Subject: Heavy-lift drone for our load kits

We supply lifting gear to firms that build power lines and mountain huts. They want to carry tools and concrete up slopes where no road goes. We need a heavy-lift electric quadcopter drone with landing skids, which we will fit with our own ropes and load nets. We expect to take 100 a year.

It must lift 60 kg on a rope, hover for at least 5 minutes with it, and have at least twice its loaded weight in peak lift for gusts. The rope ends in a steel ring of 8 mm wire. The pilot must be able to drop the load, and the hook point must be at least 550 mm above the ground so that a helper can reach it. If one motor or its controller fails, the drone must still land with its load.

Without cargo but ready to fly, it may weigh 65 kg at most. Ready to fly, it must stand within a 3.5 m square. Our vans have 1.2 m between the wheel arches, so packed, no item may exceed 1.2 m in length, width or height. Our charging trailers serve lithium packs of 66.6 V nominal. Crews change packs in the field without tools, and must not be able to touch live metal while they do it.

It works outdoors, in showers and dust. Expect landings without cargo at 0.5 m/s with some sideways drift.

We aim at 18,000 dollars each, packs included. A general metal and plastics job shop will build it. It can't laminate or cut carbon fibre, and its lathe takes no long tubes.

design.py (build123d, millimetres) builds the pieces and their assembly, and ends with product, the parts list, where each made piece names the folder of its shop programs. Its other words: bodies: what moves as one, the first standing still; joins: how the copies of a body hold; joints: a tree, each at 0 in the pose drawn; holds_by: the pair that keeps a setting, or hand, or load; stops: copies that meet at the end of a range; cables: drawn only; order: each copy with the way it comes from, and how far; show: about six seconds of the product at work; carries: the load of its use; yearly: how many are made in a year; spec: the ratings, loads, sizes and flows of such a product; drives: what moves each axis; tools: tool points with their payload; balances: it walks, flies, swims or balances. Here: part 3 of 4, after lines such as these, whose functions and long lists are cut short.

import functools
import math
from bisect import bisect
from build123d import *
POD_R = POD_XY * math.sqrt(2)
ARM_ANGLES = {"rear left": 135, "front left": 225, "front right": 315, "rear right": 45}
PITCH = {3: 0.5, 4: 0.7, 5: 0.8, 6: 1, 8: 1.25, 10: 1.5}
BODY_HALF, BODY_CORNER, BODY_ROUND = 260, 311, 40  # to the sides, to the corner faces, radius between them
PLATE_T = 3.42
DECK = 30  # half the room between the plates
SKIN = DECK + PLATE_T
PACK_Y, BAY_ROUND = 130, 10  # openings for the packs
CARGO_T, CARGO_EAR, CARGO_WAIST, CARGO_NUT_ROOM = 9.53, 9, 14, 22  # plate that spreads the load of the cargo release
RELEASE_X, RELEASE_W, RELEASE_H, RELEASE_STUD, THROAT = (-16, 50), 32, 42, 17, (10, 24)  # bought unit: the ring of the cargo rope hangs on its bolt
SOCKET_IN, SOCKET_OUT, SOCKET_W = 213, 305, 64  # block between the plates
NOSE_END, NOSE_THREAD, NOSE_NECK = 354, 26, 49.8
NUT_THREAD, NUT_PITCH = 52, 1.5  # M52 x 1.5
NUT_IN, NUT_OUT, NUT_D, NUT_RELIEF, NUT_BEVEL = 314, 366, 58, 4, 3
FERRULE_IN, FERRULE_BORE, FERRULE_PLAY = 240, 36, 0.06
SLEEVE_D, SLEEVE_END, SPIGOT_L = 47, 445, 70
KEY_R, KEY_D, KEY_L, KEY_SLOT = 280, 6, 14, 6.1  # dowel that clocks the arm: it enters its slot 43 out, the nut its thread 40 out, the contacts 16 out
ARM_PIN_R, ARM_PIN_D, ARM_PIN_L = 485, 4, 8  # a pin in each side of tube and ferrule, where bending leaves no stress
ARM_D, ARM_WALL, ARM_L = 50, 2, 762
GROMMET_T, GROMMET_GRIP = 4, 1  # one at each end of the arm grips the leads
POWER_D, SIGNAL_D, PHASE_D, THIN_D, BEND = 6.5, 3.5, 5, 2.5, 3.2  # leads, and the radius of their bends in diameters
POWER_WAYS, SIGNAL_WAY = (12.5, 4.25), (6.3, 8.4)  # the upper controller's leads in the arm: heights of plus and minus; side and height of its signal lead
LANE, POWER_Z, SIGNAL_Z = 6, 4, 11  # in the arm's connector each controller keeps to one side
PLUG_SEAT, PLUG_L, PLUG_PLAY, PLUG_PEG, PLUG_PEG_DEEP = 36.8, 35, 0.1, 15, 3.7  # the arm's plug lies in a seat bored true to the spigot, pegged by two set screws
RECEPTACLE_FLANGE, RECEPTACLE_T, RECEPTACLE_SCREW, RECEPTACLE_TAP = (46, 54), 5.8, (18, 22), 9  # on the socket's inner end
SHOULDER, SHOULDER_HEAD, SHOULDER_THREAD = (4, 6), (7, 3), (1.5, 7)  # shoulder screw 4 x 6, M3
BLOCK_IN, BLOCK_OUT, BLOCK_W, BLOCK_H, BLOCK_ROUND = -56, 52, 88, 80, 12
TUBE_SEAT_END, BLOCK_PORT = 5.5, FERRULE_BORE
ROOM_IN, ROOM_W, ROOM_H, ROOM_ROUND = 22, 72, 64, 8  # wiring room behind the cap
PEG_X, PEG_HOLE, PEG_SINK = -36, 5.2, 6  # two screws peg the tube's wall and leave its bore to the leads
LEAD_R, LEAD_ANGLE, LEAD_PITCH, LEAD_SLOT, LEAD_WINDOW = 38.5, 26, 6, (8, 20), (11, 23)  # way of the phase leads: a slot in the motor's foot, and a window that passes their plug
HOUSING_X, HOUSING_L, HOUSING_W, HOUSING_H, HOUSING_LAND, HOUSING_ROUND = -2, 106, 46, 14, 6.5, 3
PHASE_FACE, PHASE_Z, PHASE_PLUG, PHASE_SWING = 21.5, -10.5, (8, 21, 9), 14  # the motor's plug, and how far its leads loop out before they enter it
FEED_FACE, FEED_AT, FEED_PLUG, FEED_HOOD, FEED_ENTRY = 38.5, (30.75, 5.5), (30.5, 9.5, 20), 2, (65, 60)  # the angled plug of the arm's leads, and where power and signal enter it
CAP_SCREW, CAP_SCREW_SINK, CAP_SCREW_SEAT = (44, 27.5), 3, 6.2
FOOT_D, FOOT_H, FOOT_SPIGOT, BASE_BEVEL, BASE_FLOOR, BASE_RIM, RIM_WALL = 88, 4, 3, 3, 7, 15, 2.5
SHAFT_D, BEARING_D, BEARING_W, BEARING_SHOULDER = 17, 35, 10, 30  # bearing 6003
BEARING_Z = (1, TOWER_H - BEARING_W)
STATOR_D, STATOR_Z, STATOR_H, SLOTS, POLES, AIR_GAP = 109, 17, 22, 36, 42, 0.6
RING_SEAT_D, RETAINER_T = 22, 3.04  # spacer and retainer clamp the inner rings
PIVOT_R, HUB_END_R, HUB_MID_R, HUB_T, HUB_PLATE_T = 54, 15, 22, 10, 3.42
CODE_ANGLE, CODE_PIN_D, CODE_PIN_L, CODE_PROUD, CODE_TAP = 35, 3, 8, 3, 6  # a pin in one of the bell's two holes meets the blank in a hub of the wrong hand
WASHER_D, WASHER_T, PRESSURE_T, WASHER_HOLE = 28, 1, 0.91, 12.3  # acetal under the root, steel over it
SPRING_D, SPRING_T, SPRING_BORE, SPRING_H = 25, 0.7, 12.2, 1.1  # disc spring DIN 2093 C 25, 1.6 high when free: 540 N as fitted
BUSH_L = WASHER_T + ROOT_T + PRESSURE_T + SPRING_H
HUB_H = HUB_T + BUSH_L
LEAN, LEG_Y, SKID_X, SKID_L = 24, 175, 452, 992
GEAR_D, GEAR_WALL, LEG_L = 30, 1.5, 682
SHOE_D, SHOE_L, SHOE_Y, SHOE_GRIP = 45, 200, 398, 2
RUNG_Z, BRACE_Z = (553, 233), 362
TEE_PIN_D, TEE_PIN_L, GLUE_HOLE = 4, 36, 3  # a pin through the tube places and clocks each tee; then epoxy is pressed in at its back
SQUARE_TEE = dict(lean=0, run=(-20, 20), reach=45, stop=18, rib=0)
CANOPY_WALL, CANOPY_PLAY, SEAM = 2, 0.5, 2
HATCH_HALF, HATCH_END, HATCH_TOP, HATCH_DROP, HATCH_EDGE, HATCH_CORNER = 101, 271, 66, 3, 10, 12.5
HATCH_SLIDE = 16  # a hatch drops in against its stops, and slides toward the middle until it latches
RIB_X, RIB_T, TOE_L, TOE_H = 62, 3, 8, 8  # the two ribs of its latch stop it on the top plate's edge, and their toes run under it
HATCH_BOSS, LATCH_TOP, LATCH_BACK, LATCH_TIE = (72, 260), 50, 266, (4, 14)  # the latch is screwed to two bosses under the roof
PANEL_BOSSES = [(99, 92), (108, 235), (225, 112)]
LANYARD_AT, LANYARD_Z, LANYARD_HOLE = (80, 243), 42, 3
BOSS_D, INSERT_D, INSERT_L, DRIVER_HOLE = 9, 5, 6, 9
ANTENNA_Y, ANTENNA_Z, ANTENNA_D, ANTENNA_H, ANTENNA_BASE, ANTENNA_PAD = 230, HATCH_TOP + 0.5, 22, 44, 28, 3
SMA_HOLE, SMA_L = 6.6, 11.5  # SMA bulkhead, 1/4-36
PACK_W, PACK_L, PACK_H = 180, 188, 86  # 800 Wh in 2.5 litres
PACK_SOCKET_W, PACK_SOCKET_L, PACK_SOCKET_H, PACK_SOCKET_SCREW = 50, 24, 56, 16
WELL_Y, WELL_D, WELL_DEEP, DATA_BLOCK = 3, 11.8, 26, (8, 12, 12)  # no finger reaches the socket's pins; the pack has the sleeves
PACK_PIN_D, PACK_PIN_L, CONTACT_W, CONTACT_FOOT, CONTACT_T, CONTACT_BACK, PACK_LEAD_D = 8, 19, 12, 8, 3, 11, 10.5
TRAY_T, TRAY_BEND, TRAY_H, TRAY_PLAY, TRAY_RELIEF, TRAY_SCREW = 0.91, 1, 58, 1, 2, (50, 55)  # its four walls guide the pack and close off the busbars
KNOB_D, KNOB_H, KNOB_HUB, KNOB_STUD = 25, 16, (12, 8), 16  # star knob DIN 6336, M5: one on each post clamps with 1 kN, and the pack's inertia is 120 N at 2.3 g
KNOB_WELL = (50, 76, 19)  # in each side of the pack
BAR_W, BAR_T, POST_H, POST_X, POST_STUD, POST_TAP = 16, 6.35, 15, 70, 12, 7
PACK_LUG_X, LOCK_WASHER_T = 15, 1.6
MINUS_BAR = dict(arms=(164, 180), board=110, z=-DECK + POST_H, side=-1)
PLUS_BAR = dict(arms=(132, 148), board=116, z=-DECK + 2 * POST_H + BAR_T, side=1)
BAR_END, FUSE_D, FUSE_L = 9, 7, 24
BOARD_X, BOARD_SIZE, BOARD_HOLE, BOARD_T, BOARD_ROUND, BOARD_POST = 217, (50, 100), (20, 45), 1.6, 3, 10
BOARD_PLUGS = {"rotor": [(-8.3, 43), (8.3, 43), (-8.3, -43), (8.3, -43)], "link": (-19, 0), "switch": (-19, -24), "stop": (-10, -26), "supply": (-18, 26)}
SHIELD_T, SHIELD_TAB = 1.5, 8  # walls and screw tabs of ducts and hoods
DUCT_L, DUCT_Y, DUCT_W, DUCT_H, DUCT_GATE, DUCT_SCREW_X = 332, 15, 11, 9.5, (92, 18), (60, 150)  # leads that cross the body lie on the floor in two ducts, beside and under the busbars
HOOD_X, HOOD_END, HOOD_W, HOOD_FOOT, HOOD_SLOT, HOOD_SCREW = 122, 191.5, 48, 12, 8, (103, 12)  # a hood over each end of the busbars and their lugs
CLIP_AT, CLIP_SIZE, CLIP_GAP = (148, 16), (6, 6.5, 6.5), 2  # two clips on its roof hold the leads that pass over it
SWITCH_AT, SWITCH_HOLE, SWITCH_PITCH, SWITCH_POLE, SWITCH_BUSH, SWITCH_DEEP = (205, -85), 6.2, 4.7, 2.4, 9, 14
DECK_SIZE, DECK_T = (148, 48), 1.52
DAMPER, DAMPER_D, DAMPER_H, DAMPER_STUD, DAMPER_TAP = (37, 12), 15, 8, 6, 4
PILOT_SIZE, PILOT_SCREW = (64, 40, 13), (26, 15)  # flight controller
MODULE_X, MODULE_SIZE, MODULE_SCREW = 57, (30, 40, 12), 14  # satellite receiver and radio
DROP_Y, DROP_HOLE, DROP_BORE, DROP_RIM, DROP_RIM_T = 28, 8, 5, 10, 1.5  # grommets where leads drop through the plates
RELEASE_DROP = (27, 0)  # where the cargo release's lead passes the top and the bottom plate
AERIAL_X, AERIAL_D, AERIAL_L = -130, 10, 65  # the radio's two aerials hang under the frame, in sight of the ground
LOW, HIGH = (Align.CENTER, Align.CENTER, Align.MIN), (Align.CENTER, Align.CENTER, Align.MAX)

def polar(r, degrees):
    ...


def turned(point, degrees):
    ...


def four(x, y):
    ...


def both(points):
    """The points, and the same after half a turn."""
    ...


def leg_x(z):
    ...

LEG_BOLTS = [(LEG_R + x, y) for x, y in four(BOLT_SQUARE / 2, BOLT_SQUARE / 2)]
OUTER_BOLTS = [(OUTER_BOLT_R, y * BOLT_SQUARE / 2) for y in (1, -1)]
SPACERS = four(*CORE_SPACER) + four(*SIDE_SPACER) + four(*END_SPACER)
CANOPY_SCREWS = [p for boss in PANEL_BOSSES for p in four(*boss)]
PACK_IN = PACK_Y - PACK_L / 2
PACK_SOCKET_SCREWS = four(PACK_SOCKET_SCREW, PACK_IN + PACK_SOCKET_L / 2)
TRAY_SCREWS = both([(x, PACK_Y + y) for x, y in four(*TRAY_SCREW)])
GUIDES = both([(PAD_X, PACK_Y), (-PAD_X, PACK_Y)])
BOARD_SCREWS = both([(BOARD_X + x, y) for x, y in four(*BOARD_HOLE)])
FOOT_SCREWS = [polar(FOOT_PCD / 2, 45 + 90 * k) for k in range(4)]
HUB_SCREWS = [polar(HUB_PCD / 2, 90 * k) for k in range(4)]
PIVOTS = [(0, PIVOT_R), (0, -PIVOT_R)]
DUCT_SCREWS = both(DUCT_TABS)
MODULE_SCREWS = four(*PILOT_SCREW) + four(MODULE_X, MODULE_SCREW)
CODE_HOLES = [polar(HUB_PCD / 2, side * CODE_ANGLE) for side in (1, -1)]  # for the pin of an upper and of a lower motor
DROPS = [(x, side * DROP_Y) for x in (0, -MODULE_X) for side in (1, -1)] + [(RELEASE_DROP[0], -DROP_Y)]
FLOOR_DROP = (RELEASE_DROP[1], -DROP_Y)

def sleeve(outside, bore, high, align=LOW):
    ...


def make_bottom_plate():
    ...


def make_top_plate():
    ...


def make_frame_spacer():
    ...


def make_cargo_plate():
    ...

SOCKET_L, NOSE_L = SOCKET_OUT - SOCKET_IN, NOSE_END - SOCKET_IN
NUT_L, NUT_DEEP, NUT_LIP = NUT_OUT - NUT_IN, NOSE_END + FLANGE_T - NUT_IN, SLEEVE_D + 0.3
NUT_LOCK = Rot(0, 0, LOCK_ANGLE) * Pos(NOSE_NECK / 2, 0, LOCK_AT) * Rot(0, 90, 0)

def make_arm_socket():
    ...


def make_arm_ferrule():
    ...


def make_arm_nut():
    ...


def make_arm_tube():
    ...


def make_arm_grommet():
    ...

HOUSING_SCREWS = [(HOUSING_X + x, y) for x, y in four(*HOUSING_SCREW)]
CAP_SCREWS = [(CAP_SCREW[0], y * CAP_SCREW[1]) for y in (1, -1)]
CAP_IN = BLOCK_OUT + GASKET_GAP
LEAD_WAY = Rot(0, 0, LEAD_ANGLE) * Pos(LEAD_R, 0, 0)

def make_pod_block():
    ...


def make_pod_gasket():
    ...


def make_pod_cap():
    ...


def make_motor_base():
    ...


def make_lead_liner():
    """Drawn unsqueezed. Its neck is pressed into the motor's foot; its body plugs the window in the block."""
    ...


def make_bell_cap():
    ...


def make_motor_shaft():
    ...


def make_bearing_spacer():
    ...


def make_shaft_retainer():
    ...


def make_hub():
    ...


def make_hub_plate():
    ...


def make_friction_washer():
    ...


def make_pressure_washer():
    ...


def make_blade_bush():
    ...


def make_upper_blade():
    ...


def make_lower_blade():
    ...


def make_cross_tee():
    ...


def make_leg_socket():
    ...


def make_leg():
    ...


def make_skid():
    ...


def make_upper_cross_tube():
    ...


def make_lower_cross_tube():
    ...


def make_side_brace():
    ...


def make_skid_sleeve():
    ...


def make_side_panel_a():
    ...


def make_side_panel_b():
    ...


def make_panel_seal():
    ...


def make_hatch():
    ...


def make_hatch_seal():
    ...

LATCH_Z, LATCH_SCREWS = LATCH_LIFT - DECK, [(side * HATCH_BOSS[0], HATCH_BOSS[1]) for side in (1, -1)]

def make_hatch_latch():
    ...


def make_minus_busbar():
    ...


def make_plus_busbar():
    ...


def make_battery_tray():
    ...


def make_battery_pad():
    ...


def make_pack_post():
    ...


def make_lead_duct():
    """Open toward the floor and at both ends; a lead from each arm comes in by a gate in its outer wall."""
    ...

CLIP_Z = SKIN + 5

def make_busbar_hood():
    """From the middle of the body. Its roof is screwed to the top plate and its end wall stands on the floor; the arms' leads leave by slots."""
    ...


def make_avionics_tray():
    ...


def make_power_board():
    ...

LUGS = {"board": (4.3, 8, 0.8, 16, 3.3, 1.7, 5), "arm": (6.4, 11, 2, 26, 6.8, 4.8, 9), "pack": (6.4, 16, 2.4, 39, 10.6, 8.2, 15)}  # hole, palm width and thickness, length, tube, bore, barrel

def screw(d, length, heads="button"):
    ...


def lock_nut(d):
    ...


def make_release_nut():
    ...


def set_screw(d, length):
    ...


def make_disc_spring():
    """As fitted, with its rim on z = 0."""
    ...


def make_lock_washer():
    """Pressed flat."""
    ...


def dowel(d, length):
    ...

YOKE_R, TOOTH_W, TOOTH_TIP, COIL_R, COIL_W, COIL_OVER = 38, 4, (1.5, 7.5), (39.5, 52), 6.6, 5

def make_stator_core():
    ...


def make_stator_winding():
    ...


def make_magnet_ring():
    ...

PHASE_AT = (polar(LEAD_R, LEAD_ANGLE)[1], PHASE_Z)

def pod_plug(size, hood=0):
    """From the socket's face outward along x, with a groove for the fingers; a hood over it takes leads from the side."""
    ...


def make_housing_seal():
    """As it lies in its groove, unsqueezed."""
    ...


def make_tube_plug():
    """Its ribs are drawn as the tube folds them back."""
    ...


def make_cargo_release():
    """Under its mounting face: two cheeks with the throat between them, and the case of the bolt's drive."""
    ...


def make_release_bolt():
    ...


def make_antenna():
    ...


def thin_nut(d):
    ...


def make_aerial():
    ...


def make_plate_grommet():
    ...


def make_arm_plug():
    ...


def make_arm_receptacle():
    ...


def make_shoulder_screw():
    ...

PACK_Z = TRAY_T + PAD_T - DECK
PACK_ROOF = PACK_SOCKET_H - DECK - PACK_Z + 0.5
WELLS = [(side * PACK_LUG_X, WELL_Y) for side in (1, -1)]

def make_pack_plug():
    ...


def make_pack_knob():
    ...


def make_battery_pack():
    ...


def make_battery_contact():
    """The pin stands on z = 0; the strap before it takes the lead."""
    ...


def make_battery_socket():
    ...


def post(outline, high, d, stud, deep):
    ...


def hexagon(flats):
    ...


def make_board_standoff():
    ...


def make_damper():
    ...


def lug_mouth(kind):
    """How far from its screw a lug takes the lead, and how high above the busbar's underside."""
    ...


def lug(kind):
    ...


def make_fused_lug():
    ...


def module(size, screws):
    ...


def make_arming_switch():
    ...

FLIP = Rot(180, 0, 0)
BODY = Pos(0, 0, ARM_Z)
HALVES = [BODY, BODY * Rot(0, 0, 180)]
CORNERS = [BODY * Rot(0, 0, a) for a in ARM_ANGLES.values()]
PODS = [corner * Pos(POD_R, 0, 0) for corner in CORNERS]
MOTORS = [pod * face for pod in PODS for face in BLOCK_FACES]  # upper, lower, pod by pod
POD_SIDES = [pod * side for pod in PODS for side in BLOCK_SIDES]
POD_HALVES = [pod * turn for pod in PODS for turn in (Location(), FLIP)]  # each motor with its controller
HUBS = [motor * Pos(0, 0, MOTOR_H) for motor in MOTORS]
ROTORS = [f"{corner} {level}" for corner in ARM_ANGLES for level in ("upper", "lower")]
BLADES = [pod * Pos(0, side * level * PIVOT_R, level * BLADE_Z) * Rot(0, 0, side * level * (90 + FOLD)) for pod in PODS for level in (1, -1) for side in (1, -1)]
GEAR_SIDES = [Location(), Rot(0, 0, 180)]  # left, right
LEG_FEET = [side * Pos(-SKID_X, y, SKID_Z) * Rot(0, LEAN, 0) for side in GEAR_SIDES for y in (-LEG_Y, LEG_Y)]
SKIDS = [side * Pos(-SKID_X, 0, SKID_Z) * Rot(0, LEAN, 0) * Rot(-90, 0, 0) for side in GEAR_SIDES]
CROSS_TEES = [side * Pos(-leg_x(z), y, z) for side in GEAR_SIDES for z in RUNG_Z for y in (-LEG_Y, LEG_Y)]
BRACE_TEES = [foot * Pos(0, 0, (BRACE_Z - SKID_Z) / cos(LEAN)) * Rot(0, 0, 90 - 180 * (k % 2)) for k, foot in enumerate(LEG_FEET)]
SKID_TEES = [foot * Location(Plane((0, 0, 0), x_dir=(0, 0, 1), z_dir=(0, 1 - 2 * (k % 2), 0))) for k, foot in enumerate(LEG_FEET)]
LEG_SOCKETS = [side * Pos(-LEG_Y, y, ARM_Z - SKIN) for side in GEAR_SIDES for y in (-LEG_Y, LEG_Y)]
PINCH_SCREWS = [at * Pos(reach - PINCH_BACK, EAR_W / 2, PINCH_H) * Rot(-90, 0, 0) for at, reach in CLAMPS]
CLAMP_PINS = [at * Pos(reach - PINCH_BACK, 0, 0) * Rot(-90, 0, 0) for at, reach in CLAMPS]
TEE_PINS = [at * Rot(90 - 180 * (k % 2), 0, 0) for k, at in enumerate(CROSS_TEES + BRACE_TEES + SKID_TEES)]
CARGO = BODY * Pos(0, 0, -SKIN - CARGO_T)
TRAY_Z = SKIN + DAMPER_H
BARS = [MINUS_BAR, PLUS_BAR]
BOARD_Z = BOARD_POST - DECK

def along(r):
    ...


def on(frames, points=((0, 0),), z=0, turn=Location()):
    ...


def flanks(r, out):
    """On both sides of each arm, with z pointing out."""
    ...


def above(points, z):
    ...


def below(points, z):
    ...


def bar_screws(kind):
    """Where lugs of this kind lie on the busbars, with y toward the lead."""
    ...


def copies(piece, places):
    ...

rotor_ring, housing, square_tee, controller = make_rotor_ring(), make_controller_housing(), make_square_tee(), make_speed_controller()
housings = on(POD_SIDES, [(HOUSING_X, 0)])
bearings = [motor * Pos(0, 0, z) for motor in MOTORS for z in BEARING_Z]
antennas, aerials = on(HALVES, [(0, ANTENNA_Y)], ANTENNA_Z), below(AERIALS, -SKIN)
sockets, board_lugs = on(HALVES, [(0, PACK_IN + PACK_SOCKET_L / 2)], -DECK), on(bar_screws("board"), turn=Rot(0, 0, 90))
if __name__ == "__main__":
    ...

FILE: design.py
    pack_seats, arm_seats = on(bar_screws("pack"), z=LUGS["pack"][2]), on(bar_screws("arm"), z=2 * LUGS["arm"][2])
    seams = on(HALVES, [(0, SEAM / 2)], turn=Rot(90, 0, 0))
    tray_module = module(MODULE_SIZE, [(0, MODULE_SCREW), (0, -MODULE_SCREW)])
    assembly = Compound(children=[
        BODY * Pos(0, 0, -SKIN) * make_bottom_plate(),  # Bottom plate-1
        BODY * Pos(0, 0, DECK) * make_top_plate(),  # Top plate-1
        *copies(make_frame_spacer(), above(SPACERS, 0)),  # Frame spacer
        *copies(screw(5, 12), above(SPACERS, SKIN) + below(SPACERS[4:], -SKIN)),  # Spacer screw
        BODY * Pos(0, 0, -SKIN - CARGO_T) * make_cargo_plate(),  # Cargo plate-1
        *copies(screw(5, 25), below(SPACERS[:4], -SKIN - CARGO_T)),  # Cargo screw
        CARGO * make_cargo_release(),  # Cargo release-1
        CARGO * make_release_bolt(),  # Release bolt-1
        *copies(make_release_nut(), above([(0, 0)], -SKIN)),  # Release nut
        *copies(make_arm_socket(), along(SOCKET_IN)),  # Arm socket
        *copies(dowel(KEY_D, KEY_L), on(CORNERS, [(KEY_R, 0)], 0.8 - SKIN)),  # Socket dowel
        *copies(make_arm_receptacle(), along(SOCKET_IN)),  # Arm receptacle
        *copies(make_shoulder_screw(), on(along(SOCKET_IN), four(*RECEPTACLE_SCREW), turn=FLIP)),  # Receptacle screw
        *copies(screw(6, 75, "cap"), on(CORNERS, LEG_BOLTS + OUTER_BOLTS, SKIN)),  # Frame bolt
        *copies(lock_nut(6), on(CORNERS, OUTER_BOLTS, -SKIN, FLIP)),  # Frame nut
        *copies(make_arm_ferrule(), along(FERRULE_IN)),  # Arm ferrule
        *copies(make_arm_plug(), along(FERRULE_IN)),  # Arm plug
        *copies(set_screw(3, 6), flanks(FERRULE_IN + PLUG_PEG, PLUG_SEAT / 2 - PLUG_PEG_DEEP + 6)),  # Plug screw
        *copies(make_arm_nut(), along(NUT_IN)),  # Arm nut
        *copies(set_screw(3, 4), [nut * NUT_LOCK * Pos(0, 0, 4) for nut in along(NUT_IN)]),  # Nut lock screw
        *copies(make_arm_tube(), along(SLEEVE_END)),  # Arm tube
        *copies(dowel(ARM_PIN_D, ARM_PIN_L), flanks(ARM_PIN_R, ARM_D / 2 - ARM_PIN_L)),  # Arm pin
        *copies(make_pod_block(), PODS),  # Pod block
        *copies(screw(5, 12, "cap"), on(MOTORS, [(PEG_X, 0)], -PEG_SINK)),  # Peg screw
        *copies(make_arm_grommet(), along(SLEEVE_END + SPIGOT_L - GROMMET_T) + along(POD_R + TUBE_SEAT_END + 0.2)),  # Arm grommet
        *copies(housing, housings[:6]),  # Controller housing
        *copies(housing, housings[6:]),  # Dark controller housing
        *copies(make_housing_seal(), housings),  # Housing seal
        *copies(controller, POD_HALVES),  # Speed controller
        *copies(pod_plug(PHASE_PLUG), on(POD_HALVES, [(PHASE_FACE, PHASE_AT[0])], PHASE_AT[1])),  # Phase plug
        *copies(pod_plug(FEED_PLUG, FEED_HOOD), on(POD_HALVES, [(FEED_FACE, FEED_AT[0])], FEED_AT[1])),  # Controller plug
        *copies(screw(3, 12), on(POD_SIDES, HOUSING_SCREWS, HOUSING_LAND)),  # Housing screw
        *copies(make_pod_gasket(), along(POD_R + BLOCK_OUT)),  # Pod gasket
        *copies(make_pod_cap(), along(POD_R + CAP_IN)),  # Pod cap
        *copies(screw(3, 12), on(POD_SIDES, CAP_SCREWS, -CAP_SCREW_SINK)),  # Cap screw
        *copies(make_motor_base(), MOTORS),  # Motor base
        *copies(make_lead_liner(), on(MOTORS, turn=LEAD_WAY)),  # Lead liner

        *copies(screw(5, 16, "cap"), on(MOTORS, FOOT_SCREWS, BASE_FLOOR)),  # Foot screw
        *copies(sleeve(BEARING_D, 23.2, BEARING_W), bearings),  # Bearing outer ring
        *copies(sleeve(22.8, SHAFT_D, BEARING_W), bearings),  # Bearing inner ring
        *copies(make_stator_core(), MOTORS),  # Stator core
        *copies(make_stator_winding(), MOTORS),  # Stator winding
        *copies(make_magnet_ring(), MOTORS),  # Magnet ring
        *copies(rotor_ring, MOTORS[:6]),  # Rotor ring
        *copies(rotor_ring, MOTORS[6:]),  # Dark rotor ring
        *copies(make_bell_cap(), MOTORS),  # Bell cap
        *copies(make_motor_shaft(), MOTORS),  # Motor shaft
        *copies(make_bearing_spacer(), MOTORS),  # Bearing spacer
        *copies(make_shaft_retainer(), on(MOTORS, z=BEARING_Z[0] - RETAINER_T)),  # Shaft retainer
        *copies(screw(8, 16), on(MOTORS, z=BEARING_Z[0] - RETAINER_T, turn=FLIP)),  # Retainer screw
        *copies(make_hub(), HUBS),  # Hub
        *copies(dowel(CODE_PIN_D, CODE_PIN_L), [hub * Pos(*CODE_HOLES[m % 2], CODE_PROUD - CODE_PIN_L) for m, hub in enumerate(HUBS)]),  # Coding pin
        *copies(set_screw(4, 4), [hub * Pos(*CODE_HOLES[1 - m % 2], 0.2) * FLIP for m, hub in enumerate(HUBS)]),  # Coding blank
        *copies(make_hub_plate(), on(HUBS, z=HUB_H)),  # Hub plate
        *copies(screw(5, 40), on(HUBS, HUB_SCREWS, HUB_H + HUB_PLATE_T)),  # Hub screw
        *copies(screw(8, 30), on(HUBS, PIVOTS, HUB_H + HUB_PLATE_T)),  # Pivot screw
        *copies(make_friction_washer(), on(HUBS, PIVOTS, HUB_T)),  # Friction washer
        *copies(make_pressure_washer(), on(HUBS, PIVOTS, HUB_H - SPRING_H - PRESSURE_T)),  # Pressure washer
        *copies(make_disc_spring(), on(HUBS, PIVOTS, HUB_H - SPRING_H)),  # Disc spring
        *copies(make_blade_bush(), on(HUBS, PIVOTS, HUB_T + BUSH_L / 2)),  # Blade bush
        *copies(make_upper_blade(), [at for b, at in enumerate(BLADES) if b % 4 < 2]),  # Upper blade
        *copies(make_lower_blade(), [at for b, at in enumerate(BLADES) if b % 4 > 1]),  # Lower blade
        *copies(make_leg_socket(), LEG_SOCKETS),  # Leg socket
        *copies(make_leg(), on(LEG_FEET, z=SQUARE_TEE["stop"] + LEG_L / 2)),  # Leg
        *copies(make_cross_tee(), CROSS_TEES),  # Cross tee
        *copies(square_tee, BRACE_TEES + SKID_TEES),  # Square tee
        *copies(screw(4, 16, "cap"), PINCH_SCREWS),  # Pinch screw
        *copies(dowel(TEE_PIN_D, TEE_PIN_L), on(TEE_PINS, z=-TEE_PIN_L / 2)),  # Tee pin
        *copies(dowel(TEE_PIN_D, TEE_PIN_L), on(CLAMP_PINS, z=-TEE_PIN_L / 2)),  # Clamp pin
        *copies(make_upper_cross_tube(), on([Location()], both([(0, -LEG_Y)]), RUNG_Z[0], Rot(0, 90, 0))),  # Upper cross tube
        *copies(make_lower_cross_tube(), on([Location()], both([(0, -LEG_Y)]), RUNG_Z[1], Rot(0, 90, 0))),  # Lower cross tube
        *copies(make_side_brace(), on(GEAR_SIDES, [(-leg_x(BRACE_Z), 0)], BRACE_Z, Rot(0, LEAN, 0) * Rot(90, 0, 0))),  # Side brace
        *copies(make_skid(), SKIDS),  # Skid
        *copies(make_skid_sleeve(), [skid * Pos(0, 0, end * SHOE_Y) for skid in SKIDS for end in (-1, 1)]),  # Skid sleeve
        *copies(make_tube_plug(), [skid * end * Pos(0, 0, SKID_L / 2) for skid in SKIDS for end in (FLIP, Location())]),  # Skid plug
        *copies(make_side_panel_a(), HALVES),  # Side panel A
        *copies(make_side_panel_b(), HALVES),  # Side panel B
        *copies(make_panel_seal(), seams),  # Panel seal
        *copies(make_hatch(), HALVES),  # Hatch
        seams[0] * make_hatch_seal(),  # Hatch seal-1
        *copies(make_hatch_latch(), HALVES),  # Hatch latch
        *copies(screw(4, 8), on(HALVES, LATCH_SCREWS, LATCH_TOP - RIB_T, FLIP)),  # Latch screw
        *copies(sleeve(INSERT_D, 4, INSERT_L, HIGH), below(CANOPY_SCREWS, SKIN) + on(HALVES, LATCH_SCREWS, LATCH_TOP, FLIP)),  # Canopy insert
        *copies(screw(4, 8), below(CANOPY_SCREWS, DECK)),  # Canopy screw
        *copies(make_antenna(), antennas),  # Antenna
        *copies(make_aerial(), aerials),  # Radio aerial
        *copies(thin_nut(6.35), on(antennas, z=-ANTENNA_PAD) + on(aerials, z=-PLATE_T)),  # Antenna nut
        *copies(make_plate_grommet(), above(DROPS, DECK) + above([FLOOR_DROP], -SKIN)),  # Plate grommet
        *copies(make_battery_tray(), on(HALVES, [(0, PACK_Y)], -DECK)),  # Battery tray
        *copies(screw(3, 4), above(TRAY_SCREWS, TRAY_T - DECK)),  # Tray screw
        *copies(make_battery_pad(), above(GUIDES, TRAY_T - DECK)),  # Battery pad
        *copies(make_pack_post(), above(GUIDES, TRAY_T - DECK)),  # Pack post
        *copies(screw(5, 16), below(GUIDES, -SKIN)),  # Pack post screw
        *copies(make_battery_socket(), sockets),  # Battery socket
        *copies(make_battery_contact(), on(sockets, WELLS, PACK_SOCKET_H - WELL_DEEP)),  # Battery contact
        *copies(screw(4, 10), below(PACK_SOCKET_SCREWS, -SKIN)),  # Battery socket screw
        *copies(make_battery_pack(), on(HALVES, [(0, PACK_Y)], PACK_Z)),  # Battery pack
        *copies(make_pack_plug(), on(sockets, z=DECK + PACK_Z + PACK_ROOF)),  # Pack plug
        *copies(make_pack_knob(), above(GUIDES, PACK_Z + PACK_H - KNOB_WELL[2])),  # Pack knob
        *copies(post(hexagon(14), POST_H, 5, POST_STUD, POST_TAP), [at for bar in BARS for at in on(HALVES, [(POST_X, 0)], bar["z"] - POST_H)]),  # Busbar post
        *copies(lock_nut(5), below(both([(POST_X, 0)]), -SKIN)),  # Post nut
        *copies(screw(5, 12), on(HALVES, [(POST_X, 0)], PLUS_BAR["z"] + BAR_T)),  # Post screw
        BODY * Pos(0, 0, MINUS_BAR["z"]) * make_minus_busbar(),  # Minus busbar-1
        BODY * Pos(0, 0, PLUS_BAR["z"]) * make_plus_busbar(),  # Plus busbar-1
        *copies(lug("pack"), on(bar_screws("pack"), turn=Rot(0, 0, 90))),  # Pack lug
        *copies(screw(6, 10), on(pack_seats, z=LOCK_WASHER_T)),  # Pack lug screw
        *copies(lug("arm"), on(bar_screws("arm"), turn=Rot(0, 0, 90)) + on(bar_screws("arm"), z=LUGS["arm"][2], turn=Rot(0, 0, -90))),  # Arm lug
        *copies(screw(6, 12), on(arm_seats, z=LOCK_WASHER_T)),  # Arm lug screw
        *copies(make_lock_washer(), pack_seats + arm_seats),  # Lug washer
        *copies(lug("board"), board_lugs[:2]),  # Board lug
        *copies(make_fused_lug(), board_lugs[2:]),  # Fused lug
        *copies(screw(4, 8), on(bar_screws("board"), z=LUGS["board"][2])),  # Board lug screw
        *copies(make_lead_duct(), on(HALVES, z=-DECK)),  # Lead duct
        *copies(screw(3, 5), above(DUCT_SCREWS, SHIELD_T - DECK)),  # Duct screw
        *copies(make_busbar_hood(), HALVES),  # Busbar hood
        *copies(screw(3, 5), above(four(*HOOD_SCREW), SKIN + SHIELD_T)),  # Hood screw
        *copies(make_board_standoff(), above(BOARD_SCREWS, -DECK)),  # Board standoff
        *copies(screw(3, 8), below(BOARD_SCREWS, -SKIN)),  # Standoff screw
        *copies(make_power_board(), on(HALVES, [(BOARD_X, 0)], BOARD_Z)),  # Power board
        *copies(screw(3, 6), above(BOARD_SCREWS, BOARD_Z + BOARD_T)),  # Board screw
        *copies(make_arming_switch(), below([SWITCH_AT], -DECK)),  # Arming switch
        *copies(thin_nut(6), above([SWITCH_AT], -SKIN)),  # Switch nut
        *copies(make_damper(), above(four(*DAMPER), SKIN)),  # Damper
        BODY * Pos(0, 0, TRAY_Z) * make_avionics_tray(),  # Avionics tray-1
        *copies(screw(4, 5), above(four(*DAMPER), TRAY_Z + DECK_T)),  # Damper screw
        BODY * Pos(0, 0, TRAY_Z + DECK_T) * module(PILOT_SIZE, four(*PILOT_SCREW)),  # Flight controller-1
        BODY * Pos(MODULE_X, 0, TRAY_Z + DECK_T) * tray_module,  # Satellite receiver-1
        BODY * Pos(-MODULE_X, 0, TRAY_Z + DECK_T) * tray_module,  # Radio-1
        *copies(screw(3, 6), below(MODULE_SCREWS, TRAY_Z)),  # Module screw
    ])


# ---- Cables


def lead(d, colour, corners, frame=BODY, stuff="rubber"):
    """A cable along straight runs between the corners, with bends of a little over three diameters."""
    points = [(frame * Pos(*p)).position for p in corners]
    ways = [(b - a).normalized() for a, b in zip(points, points[1:])]
    stops = [(points[0], ways[0])]
    for corner, before, after in zip(points[1:], ways, ways[1:]):
        back = max(BEND * d * math.tan(math.radians(before.get_angle(after)) / 2), d)
        stops += [(corner - before * back, before), (corner + after * back, after)]
    stops.append((points[-1], ways[-1]))
    return {"d": d, "finish": f"{colour} {stuff}", "through": [["frame", [round(v, 2) for v in p], [round(v, 4) for v in way]] for p, way in stops]}


PLUG_Z = BOARD_Z + BOARD_T + 7
SNAKE = [(1180, 0), *[(1130 - 90 * k, 12 * (-1) ** k) for k in range(7)], (540, 0)]  # the leads lie in waves, which give each 20 mm of slack toward the pod
ARM_CORES = [(POWER_D, "red", FEED_ENTRY[0], 0, POWER_WAYS[0]), (POWER_D, "black", FEED_ENTRY[0], 0, POWER_WAYS[1]), (SIGNAL_D, "grey", FEED_ENTRY[1], *SIGNAL_WAY)]
# Where the thin leads run between the plates
HIGH_WAY, NEAR_WAY, FLOOR_WAY, AERIAL_WAY, GATE_X, RISER = 26.5, 21, 6 - DECK, -13, 98, (186.5, 38)
DUCT_LANES, DUCT_LEVELS = (DUCT_Y + 2, DUCT_Y - 2.2), (1.8 - DECK, 5.4 - DECK)  # signal leads lie one on the other, and the switch's wires beside them


def arm_leads():
    """From the plugs of the upper and the lower controller to the arm's plug."""
    for corner in CORNERS:
        for side in (1, -1):
            for d, colour, x, y, z in ARM_CORES:
                way_in = [(POD_R + x, side * (FEED_AT[0] - FEED_PLUG[1] / 2)), (POD_R + x, side * y), *[(r, side * y + off) for r, off in SNAKE], (FERRULE_IN + PLUG_L, side * y)]
                yield lead(d, colour, [(*p, side * z) for p in way_in], corner)


def root_leads():
    """From each receptacle to the busbars and boards. A board has the upper motors of one diagonal and the lower ones of the other."""
    back, (mouth, high) = SOCKET_IN - RECEPTACLE_T, lug_mouth("arm")
    for angle in ARM_ANGLES.values():
        sx, sy = (round(v * math.sqrt(2)) for v in polar(1, angle))
        for side in (1, -1):
            at = lambda r, z: (*turned((r, side * LANE), angle), z)
            board = side * sx * sy
            for bar, colour in ((PLUS_BAR, "red"), (MINUS_BAR, "black")):
                z, x, top = bar["side"] * POWER_Z, sx * bar["arms"][board < 0], bar["z"] + high + LUGS["arm"][2] * (sx * sy < 0)
                yield lead(POWER_D, colour, [at(back, z), at(back - (20 if board < 0 else 34), z), (x, sy * 65, top), (x, sy * mouth, top)])
            near = board == sx
            x, y = BOARD_PLUGS["rotor"][near]
            z, floor, lane = NEAR_WAY if near else HIGH_WAY, DUCT_LEVELS[sx > 0], DUCT_LANES[0]
            plug = [(board * (BOARD_X + x), y, level) for level in (z if near else 1, PLUG_Z)]
            down = [(sx * GATE_X, 100, z), (sx * GATE_X, 44, floor), (sx * GATE_X, lane, floor)]
            across = [] if near else [*down, (board * (DUCT_L / 2 + 6), lane, floor), *[(board * RISER[0], RISER[1], z) for z in (floor, 1)]]
            yield lead(SIGNAL_D, "grey", [at(back, SIGNAL_Z), at(back - 8, SIGNAL_Z), at(back - 28, z), *[(u, sy * v, w) for u, v, w in across + plug]])


def phase_leads():
    """From each winding through its liner, and in a loop to its plug."""
    r = BEND * PHASE_D
    back = r * math.tan(math.acos(1 - PHASE_SWING / (2 * r)) / 2)
    for half in POD_HALVES:
        for off, colour in zip((-LEAD_PITCH, 0, LEAD_PITCH), ("blue", "yellow", "orange")):
            x, y = turned((LEAD_R, off), LEAD_ANGLE)
            loop = [(x, ROOM_H / 2 - back), (x + PHASE_SWING, PHASE_Z + r + back), (x + PHASE_SWING, PHASE_Z)]
            yield lead(PHASE_D, colour, [(u, y, z) for u, z in [(x, BLOCK_H / 2 + STATOR_Z - COIL_OVER - 1), *loop, (PHASE_FACE + PHASE_PLUG[0], PHASE_Z)]], half)


def body_leads():
    plug = lambda name: (BOARD_X + BOARD_PLUGS[name][0], BOARD_PLUGS[name][1])
    tray, coax, side, low = TRAY_Z + DECK_T + 7, HATCH_TOP - SMA_L + 3, MODULE_SIZE[1] / 2, CLIP_Z
    clipped = lambda hand: [(CLIP_AT[0] + off, hand * CLIP_AT[1], low) for off in (-16, 16)]
    radio, under = MODULE_X + MODULE_SIZE[0] / 2, SKIN + THIN_D / 2
    from_radio = [[(-radio, 10, tray), (-radio - 11, 10, tray), (-radio - 11, 0, under), (-radio + 10, 0, under), (radio, 0, under), (radio + 20, 0, low)], [(radio, 10, tray), (radio + 6, 10, tray), (radio + 20, 0, low)]]
    for half, toward, start in zip(HALVES, (1, -1), from_radio):
        flip = lambda corners: [(x, toward * y, z) for x, y, z in corners]
        for bar, colour in ((PLUS_BAR, "red"), (MINUS_BAR, "black")):
            mouth, high = lug_mouth("pack")
            yield lead(PACK_LEAD_D, colour, [(bar["side"] * PACK_LUG_X, y, bar["z"] + high) for y in (PACK_IN + PACK_SOCKET_L / 2 + WELL_Y - CONTACT_BACK, mouth)], half)
        (mouth, high), (x, y), plus, minus = lug_mouth("board"), plug("supply"), PLUS_BAR["board"], MINUS_BAR["board"]
        z = PLUS_BAR["z"] + high
        yield lead(THIN_D, "red", [(plus, mouth + FUSE_L, z), (plus, 48, z), (plus + 6, 62, 6), (x, y - 2, 6), (x, y - 2, PLUG_Z)], half)
        z = MINUS_BAR["z"] + high
        yield lead(THIN_D, "black", [(minus, mouth, z), (minus, 35, z), (minus, 55, FLOOR_WAY), (RISER[0], 55, FLOOR_WAY), (RISER[0], 55, 11), (x, y + 2, 11), (x, y + 2, PLUG_Z)], half)
        yield lead(SIGNAL_D, "grey", [(20, side, tray), (20, 32, tray), (80, 32, low), (105, 32, low), *clipped(1), (*plug("link"), low), (*plug("link"), PLUG_Z)], half)
        yield lead(THIN_D, "orange", [*start, (radio + 42, 0, low), *clipped(-1), (*plug("stop"), low), (*plug("stop"), PLUG_Z)], half)
        yield lead(SIGNAL_D, "grey", [(PILOT_SIZE[0] / 2, 0, tray), (MODULE_X - MODULE_SIZE[0] / 2, 0, tray)], half)
        yield lead(THIN_D, "grey", [(0, side, tray), (0, DROP_Y, tray), (0, DROP_Y, 0), (0, PACK_IN, 0)], half)
        yield lead(THIN_D, "black", flip([(-MODULE_X, side, tray), (-MODULE_X, DROP_Y, tray), (-MODULE_X, DROP_Y, AERIAL_WAY), (AERIAL_X, DROP_Y, AERIAL_WAY), (AERIAL_X, DROP_Y, SMA_L - SKIN)]))
        loop = [(-3.2, ANTENNA_Y, coax), (-80, 236, coax), (-80, 236, low), (85, 236, low)]  # longer than the lanyard that an open hatch hangs on
        yield lead(THIN_D, "black", flip([*loop, (107, 212, low), (107, DROP_Y, SKIN + 10), (85, DROP_Y, SKIN + 10), (MODULE_X, DROP_Y, tray), (MODULE_X, side, tray)]))
        yield lead(2, "black", flip([(*LANYARD_AT, DECK), (*LANYARD_AT, LANYARD_Z), (5, LANYARD_AT[1], LANYARD_Z), (5, BODY_HALF, LANYARD_Z), (RIB_X + RIB_T, BODY_HALF, LANYARD_Z)]), stuff="nylon")
    (top, floor), inlet = RELEASE_DROP, -SKIN - CARGO_T - 15
    yield lead(THIN_D, "grey", [(top, -side, tray), (top, -DROP_Y, tray), (top, -DROP_Y, -19), (floor, -DROP_Y, -19), (floor, -DROP_Y, inlet), (floor, -RELEASE_W / 2, inlet)])
    for wire, colour in ((0, "red"), (1, "white")):
        (x, y), high, off, floor = plug("switch"), 5 + 3 * wire, 2.5 * wire - 1.25, 2.7 - 1.8 * wire - DECK
        near, far = [(SWITCH_AT[0] - wire * SWITCH_PITCH, SWITCH_AT[1] + pole * SWITCH_POLE) for pole in (1, -1)]
        yield lead(1.6, colour, [(*near, SWITCH_DEEP - DECK), (*near, high), (x, y + off, high), (x, y + off, PLUG_Z)])
        down, up = RISER[0] + 2 * wire, (-RISER[0] - 1.5 * wire, 27 + 3.5 * wire)
        across = [(down, -70, floor), (down, DUCT_LANES[1], floor), (-DUCT_L / 2 - 14, DUCT_LANES[1], floor), (*up, floor), (*up, high)]
        yield lead(1.6, colour, [(*far, SWITCH_DEEP - DECK), (*far, -4 - 2 * wire), (down, far[1], -4 - 2 * wire), *across, (-x, off - y, high), (-x, off - y, PLUG_Z)])


# ---- Names, joins and the order of assembly


def named(piece, first=0, count=1):
    return [f"{piece}-{k + 1}" for k in range(first, first + count)]


def one(piece, k=0):
    """Copy k; the rear right pod has dark rings and housings."""
    return f"Dark {piece.lower()}-{k - 5}" if piece in ("Rotor ring", "Controller housing") and k > 5 else f"{piece}-{k + 1}"


def blade_name(b):
    return one(("Upper blade", "Lower blade")[b // 2 % 2], b // 4 * 2 + b % 2)


def way(frame, x=0, y=0, z=1):
    return [round(v, 5) + 0.0 for v in (frame * Pos(x, y, z)).position - frame.position]


def put(names, frm=None, travel=30):
    return {"put": [names] if isinstance(names, str) else names, **({"from": list(frm), "travel": travel} if frm else {})}


def group(name, *steps):
    return {"group": name, "steps": list(steps)}


UP, DOWN = (0, 0, 1), (0, 0, -1)


def pinch(*numbers):
    """A cross tee's screw comes in past the leg, then along its own axis; the others only along their axis."""
    return [{"put": [one("Pinch screw", k)], "path": [way(PINCH_SCREWS[k], z=60), [math.copysign(400, PINCH_SCREWS[k].position.X), 0, 0]]} if k < len(CROSS_TEES) else put(one("Pinch screw", k), way(PINCH_SCREWS[k]), 20) for k in numbers]


def clamp_pins(*numbers):
    return [put(one("Clamp pin", k), way(CLAMP_PINS[k]), 40) for k in numbers]


def tee_pins(*numbers):
    return [put(one("Tee pin", k), way(TEE_PINS[k]), 40) for k in numbers]


def gear_side(s):
    up, down, legs = way(LEG_FEET[2 * s]), way(LEG_FEET[2 * s], z=-1), (2 * s, 2 * s + 1)
    ends, clamps = [(k, way(GEAR_SIDES[s], 0, y, 0)) for k, y in zip(legs, (-1, 1))], [first + k for first in (8, 12, 16) for k in legs]
    skid = [put(one(piece, first + k), out, travel) for piece, first, travel in (("Square tee", 4, 345), ("Skid sleeve", 0, 205), ("Skid plug", 0, 15)) for k, out in ends]
    return group(
        f"gear side {s + 1}",
        put(one("Side brace", s)),
        *[put(one("Square tee", k), out, 30) for k, out in ends],
        put(named("Leg", 2 * s, 2), up, 380),
        put(named("Cross tee", 4 * s, 2), up, 140),
        put(named("Cross tee", 4 * s + 2, 2), down, 250),
        *tee_pins(*range(4 * s, 4 * s + 4), *[8 + k for k in legs]),
        group(f"skid {s + 1}", put(one("Skid", s)), *skid, *tee_pins(*[12 + k for k in legs])),
        put(f"@skid {s + 1}", down, 30),
        put(named("Leg socket", 2 * s, 2), up, 45),
        *clamp_pins(*clamps),
        *pinch(*clamps),
    )


def socket_steps(k):
    inward = way(CORNERS[k], -1, 0, 0)
    return group(f"socket {k + 1}", put(one("Arm socket", k)), put(one("Socket dowel", k), DOWN, 15), put(one("Arm receptacle", k), inward), put(named("Receptacle screw", 4 * k, 4), inward, 15))


def centre_frame():
    bar = lambda k, name: [
        put(named("Busbar post", 2 * k, 2), UP, 15),
        put(name, UP),
        put(named("Pack lug", 2 * k, 2) + named(("Board lug", "Fused lug")[k], 0, 2), UP),
        put(named("Lug washer", 2 * k, 2), UP, 15),
        put(named("Pack lug screw", 2 * k, 2) + named("Board lug screw", 2 * k, 2), UP, 15),
    ]
    return group(
        "centre frame",
        put("Bottom plate-1"),
        put(one("Plate grommet", len(DROPS)), UP, 10),
        put(named("Frame spacer", 0, len(SPACERS)), UP),
        put(named("Spacer screw", len(SPACERS), 8), DOWN, 15),
        group("cargo mount", put("Cargo plate-1"), put(["Cargo release-1", "Release bolt-1"], DOWN), put("Release nut-1", UP, 15)),
        put("@cargo mount", DOWN),
        put(named("Cargo screw", 0, 4), DOWN),
        put(named("Battery tray", 0, 2), UP, 70),
        *[put([one("Battery socket", h), *named("Battery contact", 2 * h, 2)], UP, 70) for h in range(2)],
        put(named("Tray screw", 0, 8), UP, 10),
        put(named("Battery socket screw", 0, 4), DOWN, 15),
        put(named("Battery pad", 0, 4), UP, 70),
        put(named("Pack post", 0, 4), UP, 70),
        put(named("Pack post screw", 0, 4), DOWN, 20),
        put(named("Lead duct", 0, 2), UP, 70),
        put(named("Duct screw", 0, len(DUCT_SCREWS)), UP, 10),
        *bar(0, "Minus busbar-1"),
        put(named("Post nut", 0, 2), DOWN, 15),
        *bar(1, "Plus busbar-1"),
        put(named("Post screw", 0, 2), UP, 15),
        put("Arming switch-1", UP),
        put("Switch nut-1", DOWN, 25),
        put(named("Radio aerial", 0, 2), DOWN, 15),
        put(named("Antenna nut", 2, 2), UP, 15),
        *[socket_steps(k) for k in range(4)],
        put([f"@socket {k + 1}" for k in range(4)], UP),
        put("Top plate-1", UP),
        put(named("Plate grommet", 0, len(DROPS)), UP, 10),
        put(named("Spacer screw", 0, len(SPACERS)), UP, 15),
        put([one("Frame bolt", 6 * k + n) for k in range(4) for n in (4, 5)], UP, 90),
        put(named("Frame nut", 0, 8), DOWN, 15),
        *[group(f"board {h + 1}", put(one("Power board", h)), put(named("Board standoff", 4 * h, 4), DOWN, 10), put(named("Board screw", 4 * h, 4), UP, 10)) for h in range(2)],
        *[{"put": [f"@board {h + 1}"], "path": [[0, 0, 30], way(HALVES[h], -25, 0, 0), [0, 0, 60]]} for h in range(2)],
        put(named("Standoff screw", 0, 8), DOWN, 10),
    )


def motor_steps(m):
    out, back = way(MOTORS[m]), way(MOTORS[m], z=-1)
    bearing = lambda k: [one("Bearing outer ring", 2 * m + k), one("Bearing inner ring", 2 * m + k)]
    bell = group(f"bell {m + 1}", put(one("Bell cap", m)), put(one("Motor shaft", m), out, 60), put(one("Coding pin", m), out, 10), put(one("Rotor ring", m), back, 45), put(one("Magnet ring", m), back, 45))
    return [
        group(
            f"motor {m + 1}",
            put(one("Motor base", m)),
            put(one("Lead liner", m), back, 15),
            put(bearing(1), out, 14),
            put([one("Stator core", m), one("Stator winding", m)], out, 35),
            bell,
            put(f"@bell {m + 1}", out, 50),
            put(one("Bearing spacer", m), back, 40),
            put(bearing(0), back, 18),
            *[put(one(piece, m), back, 20) for piece in ("Shaft retainer", "Retainer screw")],
        ),
        put(f"@motor {m + 1}", out, 15),
        put(named("Foot screw", 4 * m, 4), out, 70),
        group(f"controller {m + 1}", put(one("Controller housing", m)), *[put(one(piece, m), way(POD_SIDES[m], z=-1), 50) for piece in ("Speed controller", "Housing seal")]),
        put(f"@controller {m + 1}", way(POD_SIDES[m]), 45),
        put(named("Housing screw", 4 * m, 4), way(POD_SIDES[m]), 15),
    ]


def arm_steps(k):
    out, sides = way(CORNERS[k], 1, 0, 0), [(n, way(flanks(0, 0)[n])) for n in (2 * k, 2 * k + 1)]
    return [
        group(
            f"arm {k + 1}",
            put(one("Arm ferrule", k)),
            put(one("Arm plug", k), way(CORNERS[k], -1, 0, 0), 40),
            *[put(one("Plug screw", n), aside, 10) for n, aside in sides],
            put(one("Arm grommet", k), out, 10),
            put(one("Arm nut", k), out, 205),
            put(one("Arm tube", k), out, 75),
            *[put(one("Arm pin", n), aside, 10) for n, aside in sides],
            put(one("Pod block", k), out, 70),
            *[put(one("Peg screw", m), way(MOTORS[m]), 20) for m in (2 * k, 2 * k + 1)],
            put(one("Arm grommet", 4 + k), out, 50),
            *motor_steps(2 * k),
            *motor_steps(2 * k + 1),
            put(named("Phase plug", 2 * k, 2), out, 45),
            put(named("Controller plug", 2 * k, 2), out, 25),
            put(one("Pod gasket", k), out, 25),
            put(one("Pod cap", k), out, 20),
            *[put(named("Cap screw", 2 * m, 2), way(POD_SIDES[m]), 20) for m in (2 * k, 2 * k + 1)],
        ),
        put(f"@arm {k + 1}", out, 140),
        put(one("Nut lock screw", k), way(along(NUT_IN)[k] * NUT_LOCK), 10),
    ]


def propeller_steps(m):
    out = way(MOTORS[m])
    return [
        group(
            f"propeller {m + 1}",
            put(one("Hub", m)),
            put(one("Coding blank", m), way(MOTORS[m], z=-1), 10),
            put(named("Blade bush", 2 * m, 2), out, 20),
            put(named("Friction washer", 2 * m, 2), out, 20),
            put([blade_name(2 * m), blade_name(2 * m + 1)], out, 30),
            *[put(named(piece, 2 * m, 2), out, 10) for piece in ("Pressure washer", "Disc spring")],
            put(one("Hub plate", m), out, 10),
            put(named("Pivot screw", 2 * m, 2), out, 35),
        ),
        put(f"@propeller {m + 1}", out, 30),
        put(named("Hub screw", 4 * m, 4), out, 45),
    ]


PANELS = ["Side panel A-1", "Side panel B-1", "Side panel A-2", "Side panel B-2"]  # by quadrant


def panel_inserts(q):
    return [one("Canopy insert", 4 * n + q) for n in range(len(PANEL_BOSSES))]


def hatch_inserts(h):
    return named("Canopy insert", len(CANOPY_SCREWS) + 2 * h, 2)


def hatch_steps(h):
    seal = [put("Hatch seal-1", (0, -1, 0), 10)] if h == 0 else []
    latch = [put(hatch_inserts(h), DOWN, 10), put(one("Hatch latch", h), DOWN, 90), put(named("Latch screw", 2 * h, 2), DOWN, 90)]
    return [
        group(f"hatch {h + 1}", put(one("Hatch", h)), *seal, *latch, put(one("Antenna", h), UP, 15), put(one("Antenna nut", h), DOWN, 15)),
        {"put": [f"@hatch {h + 1}"], "path": [way(HALVES[h], 0, HATCH_SLIDE, 0), [0, 0, 120]]},
    ]


def made(folder, material, finish, **more):
    return {"folder": folder, "material": material, "finish": finish, **more}


def unit(name, material, finish, grams, *threads, **more):
    return {"bought": name, "material": material, "finish": finish, "grams": grams, **({"threads": list(threads)} if threads else {}), **more}


def standard(name, finish="stainless steel"):
    return {"bought": name, "finish": finish}

def thread(male, d, z0, z1, x=0, y=0, pitch=None):
    return {"male": male, "d": d, "pitch": pitch or PITCH[d], "from": [x, y, z0], "to": [x, y, z1]}


AL, STRONG_AL, CAST_AL, SHEET_AL = "aluminium 6061-T6", "aluminium 7075-T6", "aluminium A356", "aluminium 5052-H32"
PALE, BLACK, DARK = "#d2d2ee anodised", "#141414 anodised", "#3c3f3c anodised"
PALE_PAINT, DARK_PAINT, WHITE, BLACK_STEEL = "#d2d2ee paint", "#3c3f3c paint", "#f6f6f4 plastic", "blackened steel"
MOTOR_SET = "frameless brushless outrunner motor 10922, 36N42P, 55 KV, 66.6 V, 63 A rated, 127 A peak, varnished windings"
PACK = "hard-cased lithium battery pack 18S 66.6 V 12 Ah 30C with floating plug, handle, latch, power button, protection (BMS) with CAN, fuse and thermistor"
RELEASE = "electric cargo release, linear actuator 12 V 0.1 A with its own charge store, 150 kg, M10 stud, self-locking 8 mm bolt, 250 N, 16 mm in 0.5 s"
PACK_SOCKET = "keyed touch-proof battery socket 100 V, 250 A continuous, 400 A peak, with screw terminals and four data contacts"
ARM_CONNECTOR = "keyed round blind-mate connector 100 V, four power contacts of 100 A and ten signal contacts"
BLADE = "folding propeller blade, 57 inch, carbon laminate on a foam core with a nose spar, solid root 14 thick with a 12 mm eye, 3,000 rpm"
BLADE_JOINTS = [f"{rotor} blade {n}" for rotor in ROTORS for n in (1, 2)]

product = {
    "name": "Heavy-lift coaxial multirotor",
    "yearly": 100,
    "pieces": {
        "Bottom plate": made("bottom_plate", STRONG_AL, BLACK),
        "Top plate": made("top_plate", STRONG_AL, BLACK),
        "Frame spacer": made("frame_spacer", AL, "aluminium"),
        "Cargo plate": made("cargo_plate", STRONG_AL, BLACK),
        "Arm socket": made("arm_socket", AL, PALE, threads=[thread(True, NUT_THREAD, NOSE_L - NOSE_THREAD, NOSE_L, pitch=NUT_PITCH)]),
        "Arm ferrule": made("arm_ferrule", STRONG_AL, PALE),
        "Arm nut": made("arm_nut", AL, PALE, threads=[thread(False, NUT_THREAD, 0, NUT_DEEP - NUT_RELIEF, pitch=NUT_PITCH)]),
        "Arm tube": made("arm_tube", STRONG_AL, BLACK),
        "Arm grommet": made("arm_grommet", "rubber EPDM", "black rubber"),
        "Pod block": made("pod_block", AL, PALE),
        "Controller housing": made("controller_housing", AL, PALE),
        "Dark controller housing": made("controller_housing", AL, DARK),
        "Pod cap": made("pod_cap", "ASA", "#d2d2ee plastic"),
        "Pod gasket": made("pod_gasket", "foam", "#d2d2ee foam"),
        "Motor base": made("motor_base", AL, PALE),
        "Lead liner": made("lead_liner", "rubber EPDM", "black rubber"),
        "Rotor ring": made("rotor_ring", "mild steel S235", PALE_PAINT),
        "Dark rotor ring": made("rotor_ring", "mild steel S235", DARK_PAINT),
        "Bell cap": made("bell_cap", AL, PALE),
        "Motor shaft": made("motor_shaft", "stainless steel 303", "stainless steel"),
        "Bearing spacer": made("bearing_spacer", AL, "aluminium"),
        "Shaft retainer": made("shaft_retainer", "stainless steel 304", "stainless steel"),
        "Hub": made("hub", STRONG_AL, BLACK),
        "Hub plate": made("hub_plate", STRONG_AL, BLACK),
        "Friction washer": made("friction_washer", "acetal (POM)", "black plastic"),
        "Pressure washer": made("pressure_washer", "stainless steel 304", "stainless steel"),
        "Blade bush": made("blade_bush", "phosphor bronze", "bronze"),
        "Leg socket": made("leg_socket", CAST_AL, PALE_PAINT),
        "Cross tee": made("cross_tee", CAST_AL, PALE_PAINT),
        "Square tee": made("square_tee", CAST_AL, PALE_PAINT),
        "Leg": made("leg", STRONG_AL, BLACK),
        "Upper cross tube": made("upper_cross_tube", STRONG_AL, BLACK),
        "Lower cross tube": made("lower_cross_tube", STRONG_AL, BLACK),
        "Side brace": made("side_brace", STRONG_AL, BLACK),
        "Skid": made("skid", STRONG_AL, BLACK),
        "Skid sleeve": made("skid_sleeve", "rubber EPDM", "#d2d2ee rubber"),
        "Side panel A": made("side_panel_a", "ASA", WHITE),
        "Side panel B": made("side_panel_b", "ASA", WHITE),
        "Panel seal": made("panel_seal", "foam", "black foam"),
        "Hatch": made("hatch", "ASA", WHITE),
        "Hatch seal": made("hatch_seal", "foam", "black foam"),
        "Hatch latch": made("hatch_latch", "PA12", "black plastic"),
        "Battery tray": made("battery_tray", SHEET_AL, "aluminium"),
        "Battery pad": made("battery_pad", "rubber EPDM", "black rubber"),
        "Pack post": made("pack_post", "stainless steel 303", "stainless steel"),
        "Lead duct": made("lead_duct", "PA12", "black plastic"),
        "Busbar hood": made("busbar_hood", "PA12", "black plastic"),
        "Minus busbar": made("minus_busbar", "copper", "tin"),
        "Plus busbar": made("plus_busbar", "copper", "tin"),
        "Avionics tray": made("avionics_tray", SHEET_AL, "aluminium"),
        "Power board": made("power_board", "FR4", "green"),
        "Upper blade": unit(f"{BLADE}, clockwise", "carbon fibre laminate", "#1a1a1a paint", 190),
        "Lower blade": unit(f"{BLADE}, anticlockwise pusher", "carbon fibre laminate", "#1a1a1a paint", 190),
        "Arm plug": unit(f"{ARM_CONNECTOR}, plug", "PA66 and brass", "black plastic", 70),
        "Arm receptacle": unit(f"{ARM_CONNECTOR}, float-mount receptacle", "PA66 and brass", "black plastic", 65),
        "Receptacle screw": unit("shoulder screw 4 x 6, M3, 12.9", "alloy steel 12.9", BLACK_STEEL, 1.7, thread(True, 3, *(-z for z in SHOULDER_THREAD))),
        "Stator core": unit(MOTOR_SET, "electrical steel", "dark grey steel", 510),
        "Stator winding": unit(MOTOR_SET, "copper", "copper", 330),
        "Magnet ring": unit(MOTOR_SET, "NdFeB magnets", "nickel", 125),
        # Both rings are of one bearing 6003-2RS, sealed on both sides, since the motors are open
        "Bearing outer ring": standard("BEARING 6003"),
        "Bearing inner ring": standard("BEARING 6003"),
        "Speed controller": unit("potted speed controller (ESC) 18S 75.6 V, FOC, 80 A continuous, 200 A peak, with short-circuit cut-out, its own gate supply, CAN, enable and address inputs, and two keyed sockets", "FR4", "green plastic", 110),
        "Phase plug": unit("keyed motor plug 100 V, three sprung 4 mm contacts of 80 A, 150 A peak", "PA66 and brass", "yellow plastic", 7),
        "Controller plug": unit("keyed angled plug 100 V, two sprung power contacts of 60 A, 120 A peak, and five signal contacts", "PA66 and brass", "yellow plastic", 12),
        "Housing seal": unit("O-ring 76 x 1.78, EPDM 70", "rubber EPDM", "black rubber", 0.7),
        "Battery pack": unit(PACK, "lithium cells in a PC-ABS case", "dark grey plastic", 5170),
        "Pack plug": unit(PACK, "PA66 and brass", "yellow plastic", 30),
        "Pack knob": unit("star knob 25, M5x16 stud, DIN 6336", "pa6, glass-filled", "black plastic", 8.6, thread(True, 5, 0, -KNOB_STUD)),
        "Battery socket": unit(PACK_SOCKET, "PA66", "yellow plastic", 50, *[thread(False, 4, 0, 9, x) for x in (PACK_SOCKET_SCREW, -PACK_SOCKET_SCREW)]),
        "Battery contact": unit(PACK_SOCKET, "brass", "gold", 30),
        "Flight controller": unit("flight controller 12 V 4 W with three inertial sensors, compass, barometer, two supply inputs and three CAN buses", "aluminium", "grey paint", 85, *[thread(False, 3, 0, 6, *p) for p in four(*PILOT_SCREW)]),
        "Satellite receiver": unit("dual-antenna RTK GNSS receiver 5 V 1.5 W", "aluminium", "blue paint", 30, *[thread(False, 3, 0, 6, 0, y) for y in (MODULE_SCREW, -MODULE_SCREW)]),
        "Radio": unit("control and telemetry radio 2.4 GHz 12 V 2 W with two aerial sockets, and twice a start contact (normally open) and a stop contact (normally closed)", "ABS", "black plastic", 25, *[thread(False, 3, 0, 6, 0, y) for y in (MODULE_SCREW, -MODULE_SCREW)]),
        "Antenna": unit("helical GNSS antenna 22 x 44, SMA bulkhead", "ASA", "#ececec plastic", 22, thread(True, 6.35, 0, -SMA_L, pitch=0.706)),
        "Radio aerial": unit("dipole antenna 2.4 GHz 10 x 65, SMA bulkhead", "TPE", "black plastic", 9, thread(True, 6.35, 0, -SMA_L, pitch=0.706)),
        "Antenna nut": unit("SMA nut 1/4-36", "brass", "brass", 0.4, thread(False, 6.35, 0, -2, pitch=0.706)),
        "Arming switch": unit("locking toggle switch, two poles, 4 A 28 V DC", "brass", "chrome", 5, thread(True, 6, 0, SWITCH_BUSH, pitch=0.75)),
        "Switch nut": unit("switch nut M6 x 0.75", "brass", "chrome", 0.4, thread(False, 6, 0, -2, pitch=0.75)),
        "Damper": unit("rubber-metal mount 15 x 8 M4, stud and tapped hole, 70 Shore A, 330 N/mm along it and 50 across", "rubber NR", "black rubber", 5, thread(True, 4, 0, -DAMPER_STUD), thread(False, 4, DAMPER_H, DAMPER_H - DAMPER_TAP)),
        "Busbar post": unit("standoff insulator M5 x 15, stud and tapped hole, 600 V", "glass-filled polyester", "red plastic", 8, thread(True, 5, 0, -POST_STUD), thread(False, 5, POST_H, POST_H - POST_TAP)),
        "Board standoff": unit("circuit board pillar M3, 10 high, tapped through", "brass", "brass", 1.6, thread(False, 3, 0, BOARD_POST)),
        "Pack lug": unit("copper tube lug 35 mm2, M6", "copper, tinned", "tin", 11.1),
        "Arm lug": unit("bare ring terminal 10 mm2, M6", "copper, tinned", "tin", 3.6),
        "Board lug": unit("bare ring terminal 1 mm2, M4", "copper, tinned", "tin", 0.6),
        "Fused lug": unit("ring terminal 1 mm2, M4, with in-line fuse 5 A 125 V DC", "copper, tinned", "red plastic", 3),
        "Plate grommet": unit("rubber grommet for an 8 mm hole, 8 x 5, 3.5 mm panel", "rubber", "black rubber", 0.5, flexible=True),
        "Lug washer": unit("spring lock washer M6, DIN 7980, square section, 6.1 x 9.9 x 1.6", "spring steel", "zinc steel", 0.49),
        "Disc spring": unit("stainless Belleville washer 25 x 12.2 x 0.7, free height 1.6, 540 N at 1.1", "stainless spring steel 301", "stainless steel", 2.05),
        "Cargo release": unit(RELEASE, "aluminium 7075-T6", BLACK, 190, thread(True, 10, 0, RELEASE_STUD)),
        "Release bolt": unit(RELEASE, "hardened stainless steel 420", "stainless steel", 13),
        "Skid plug": unit("tube end plug or cap, plug for tube dia. 30 x 1-2.5", "polyethylene", "black plastic", 3.9),
        "Canopy insert": standard("INSERT M4x6", "brass"),
        "Socket dowel": standard("ISO2338 6x14"),
        "Arm pin": standard("ISO2338 4x8", BLACK_STEEL),
        "Tee pin": standard("ISO2338 4x36"),
        "Clamp pin": standard("ISO2338 4x36"),
        "Coding pin": standard("ISO2338 3x8"),
        "Coding blank": standard("ISO4026 M4x4"),
        "Plug screw": standard("ISO4026 M3x6"),
        "Frame bolt": standard("ISO4762 M6x75"),
        "Release nut": standard("ISO4035 M10"),
        "Nut lock screw": standard("ISO4026 M3x4"),
        "Frame nut": standard("ISO7040 M6"),
        "Post nut": standard("ISO7040 M5"),
        "Spacer screw": standard("ISO7380 M5x12"),
        "Post screw": standard("ISO7380 M5x12"),
        "Pack post screw": standard("ISO7380 M5x16"),
        "Duct screw": standard("ISO7380 M3x5"),
        "Hood screw": standard("ISO7380 M3x5"),
        "Cargo screw": standard("ISO7380 M5x25"),
        "Peg screw": standard("ISO4762 M5x12"),
        "Housing screw": standard("ISO7380 M3x12"),
        "Cap screw": standard("ISO7380 M3x12"),
        "Foot screw": standard("ISO4762 M5x16"),
        "Retainer screw": standard("ISO7380 M8x16"),
        "Hub screw": standard("ISO7380 M5x40", BLACK_STEEL),
        "Pivot screw": standard("ISO7380 M8x30", BLACK_STEEL),
        "Pinch screw": standard("ISO4762 M4x16"),
        "Canopy screw": standard("ISO7380 M4x8"),
        "Latch screw": standard("ISO7380 M4x8"),
        "Board lug screw": standard("ISO7380 M4x8"),
        "Tray screw": standard("ISO7380 M3x4"),
        "Battery socket screw": standard("ISO7380 M4x10"),
        "Pack lug screw": standard("ISO7380 M6x10"),
        "Arm lug screw": standard("ISO7380 M6x12"),
        "Standoff screw": standard("ISO7380 M3x8"),
        "Board screw": standard("ISO7380 M3x6"),
        "Module screw": standard("ISO7380 M3x6"),
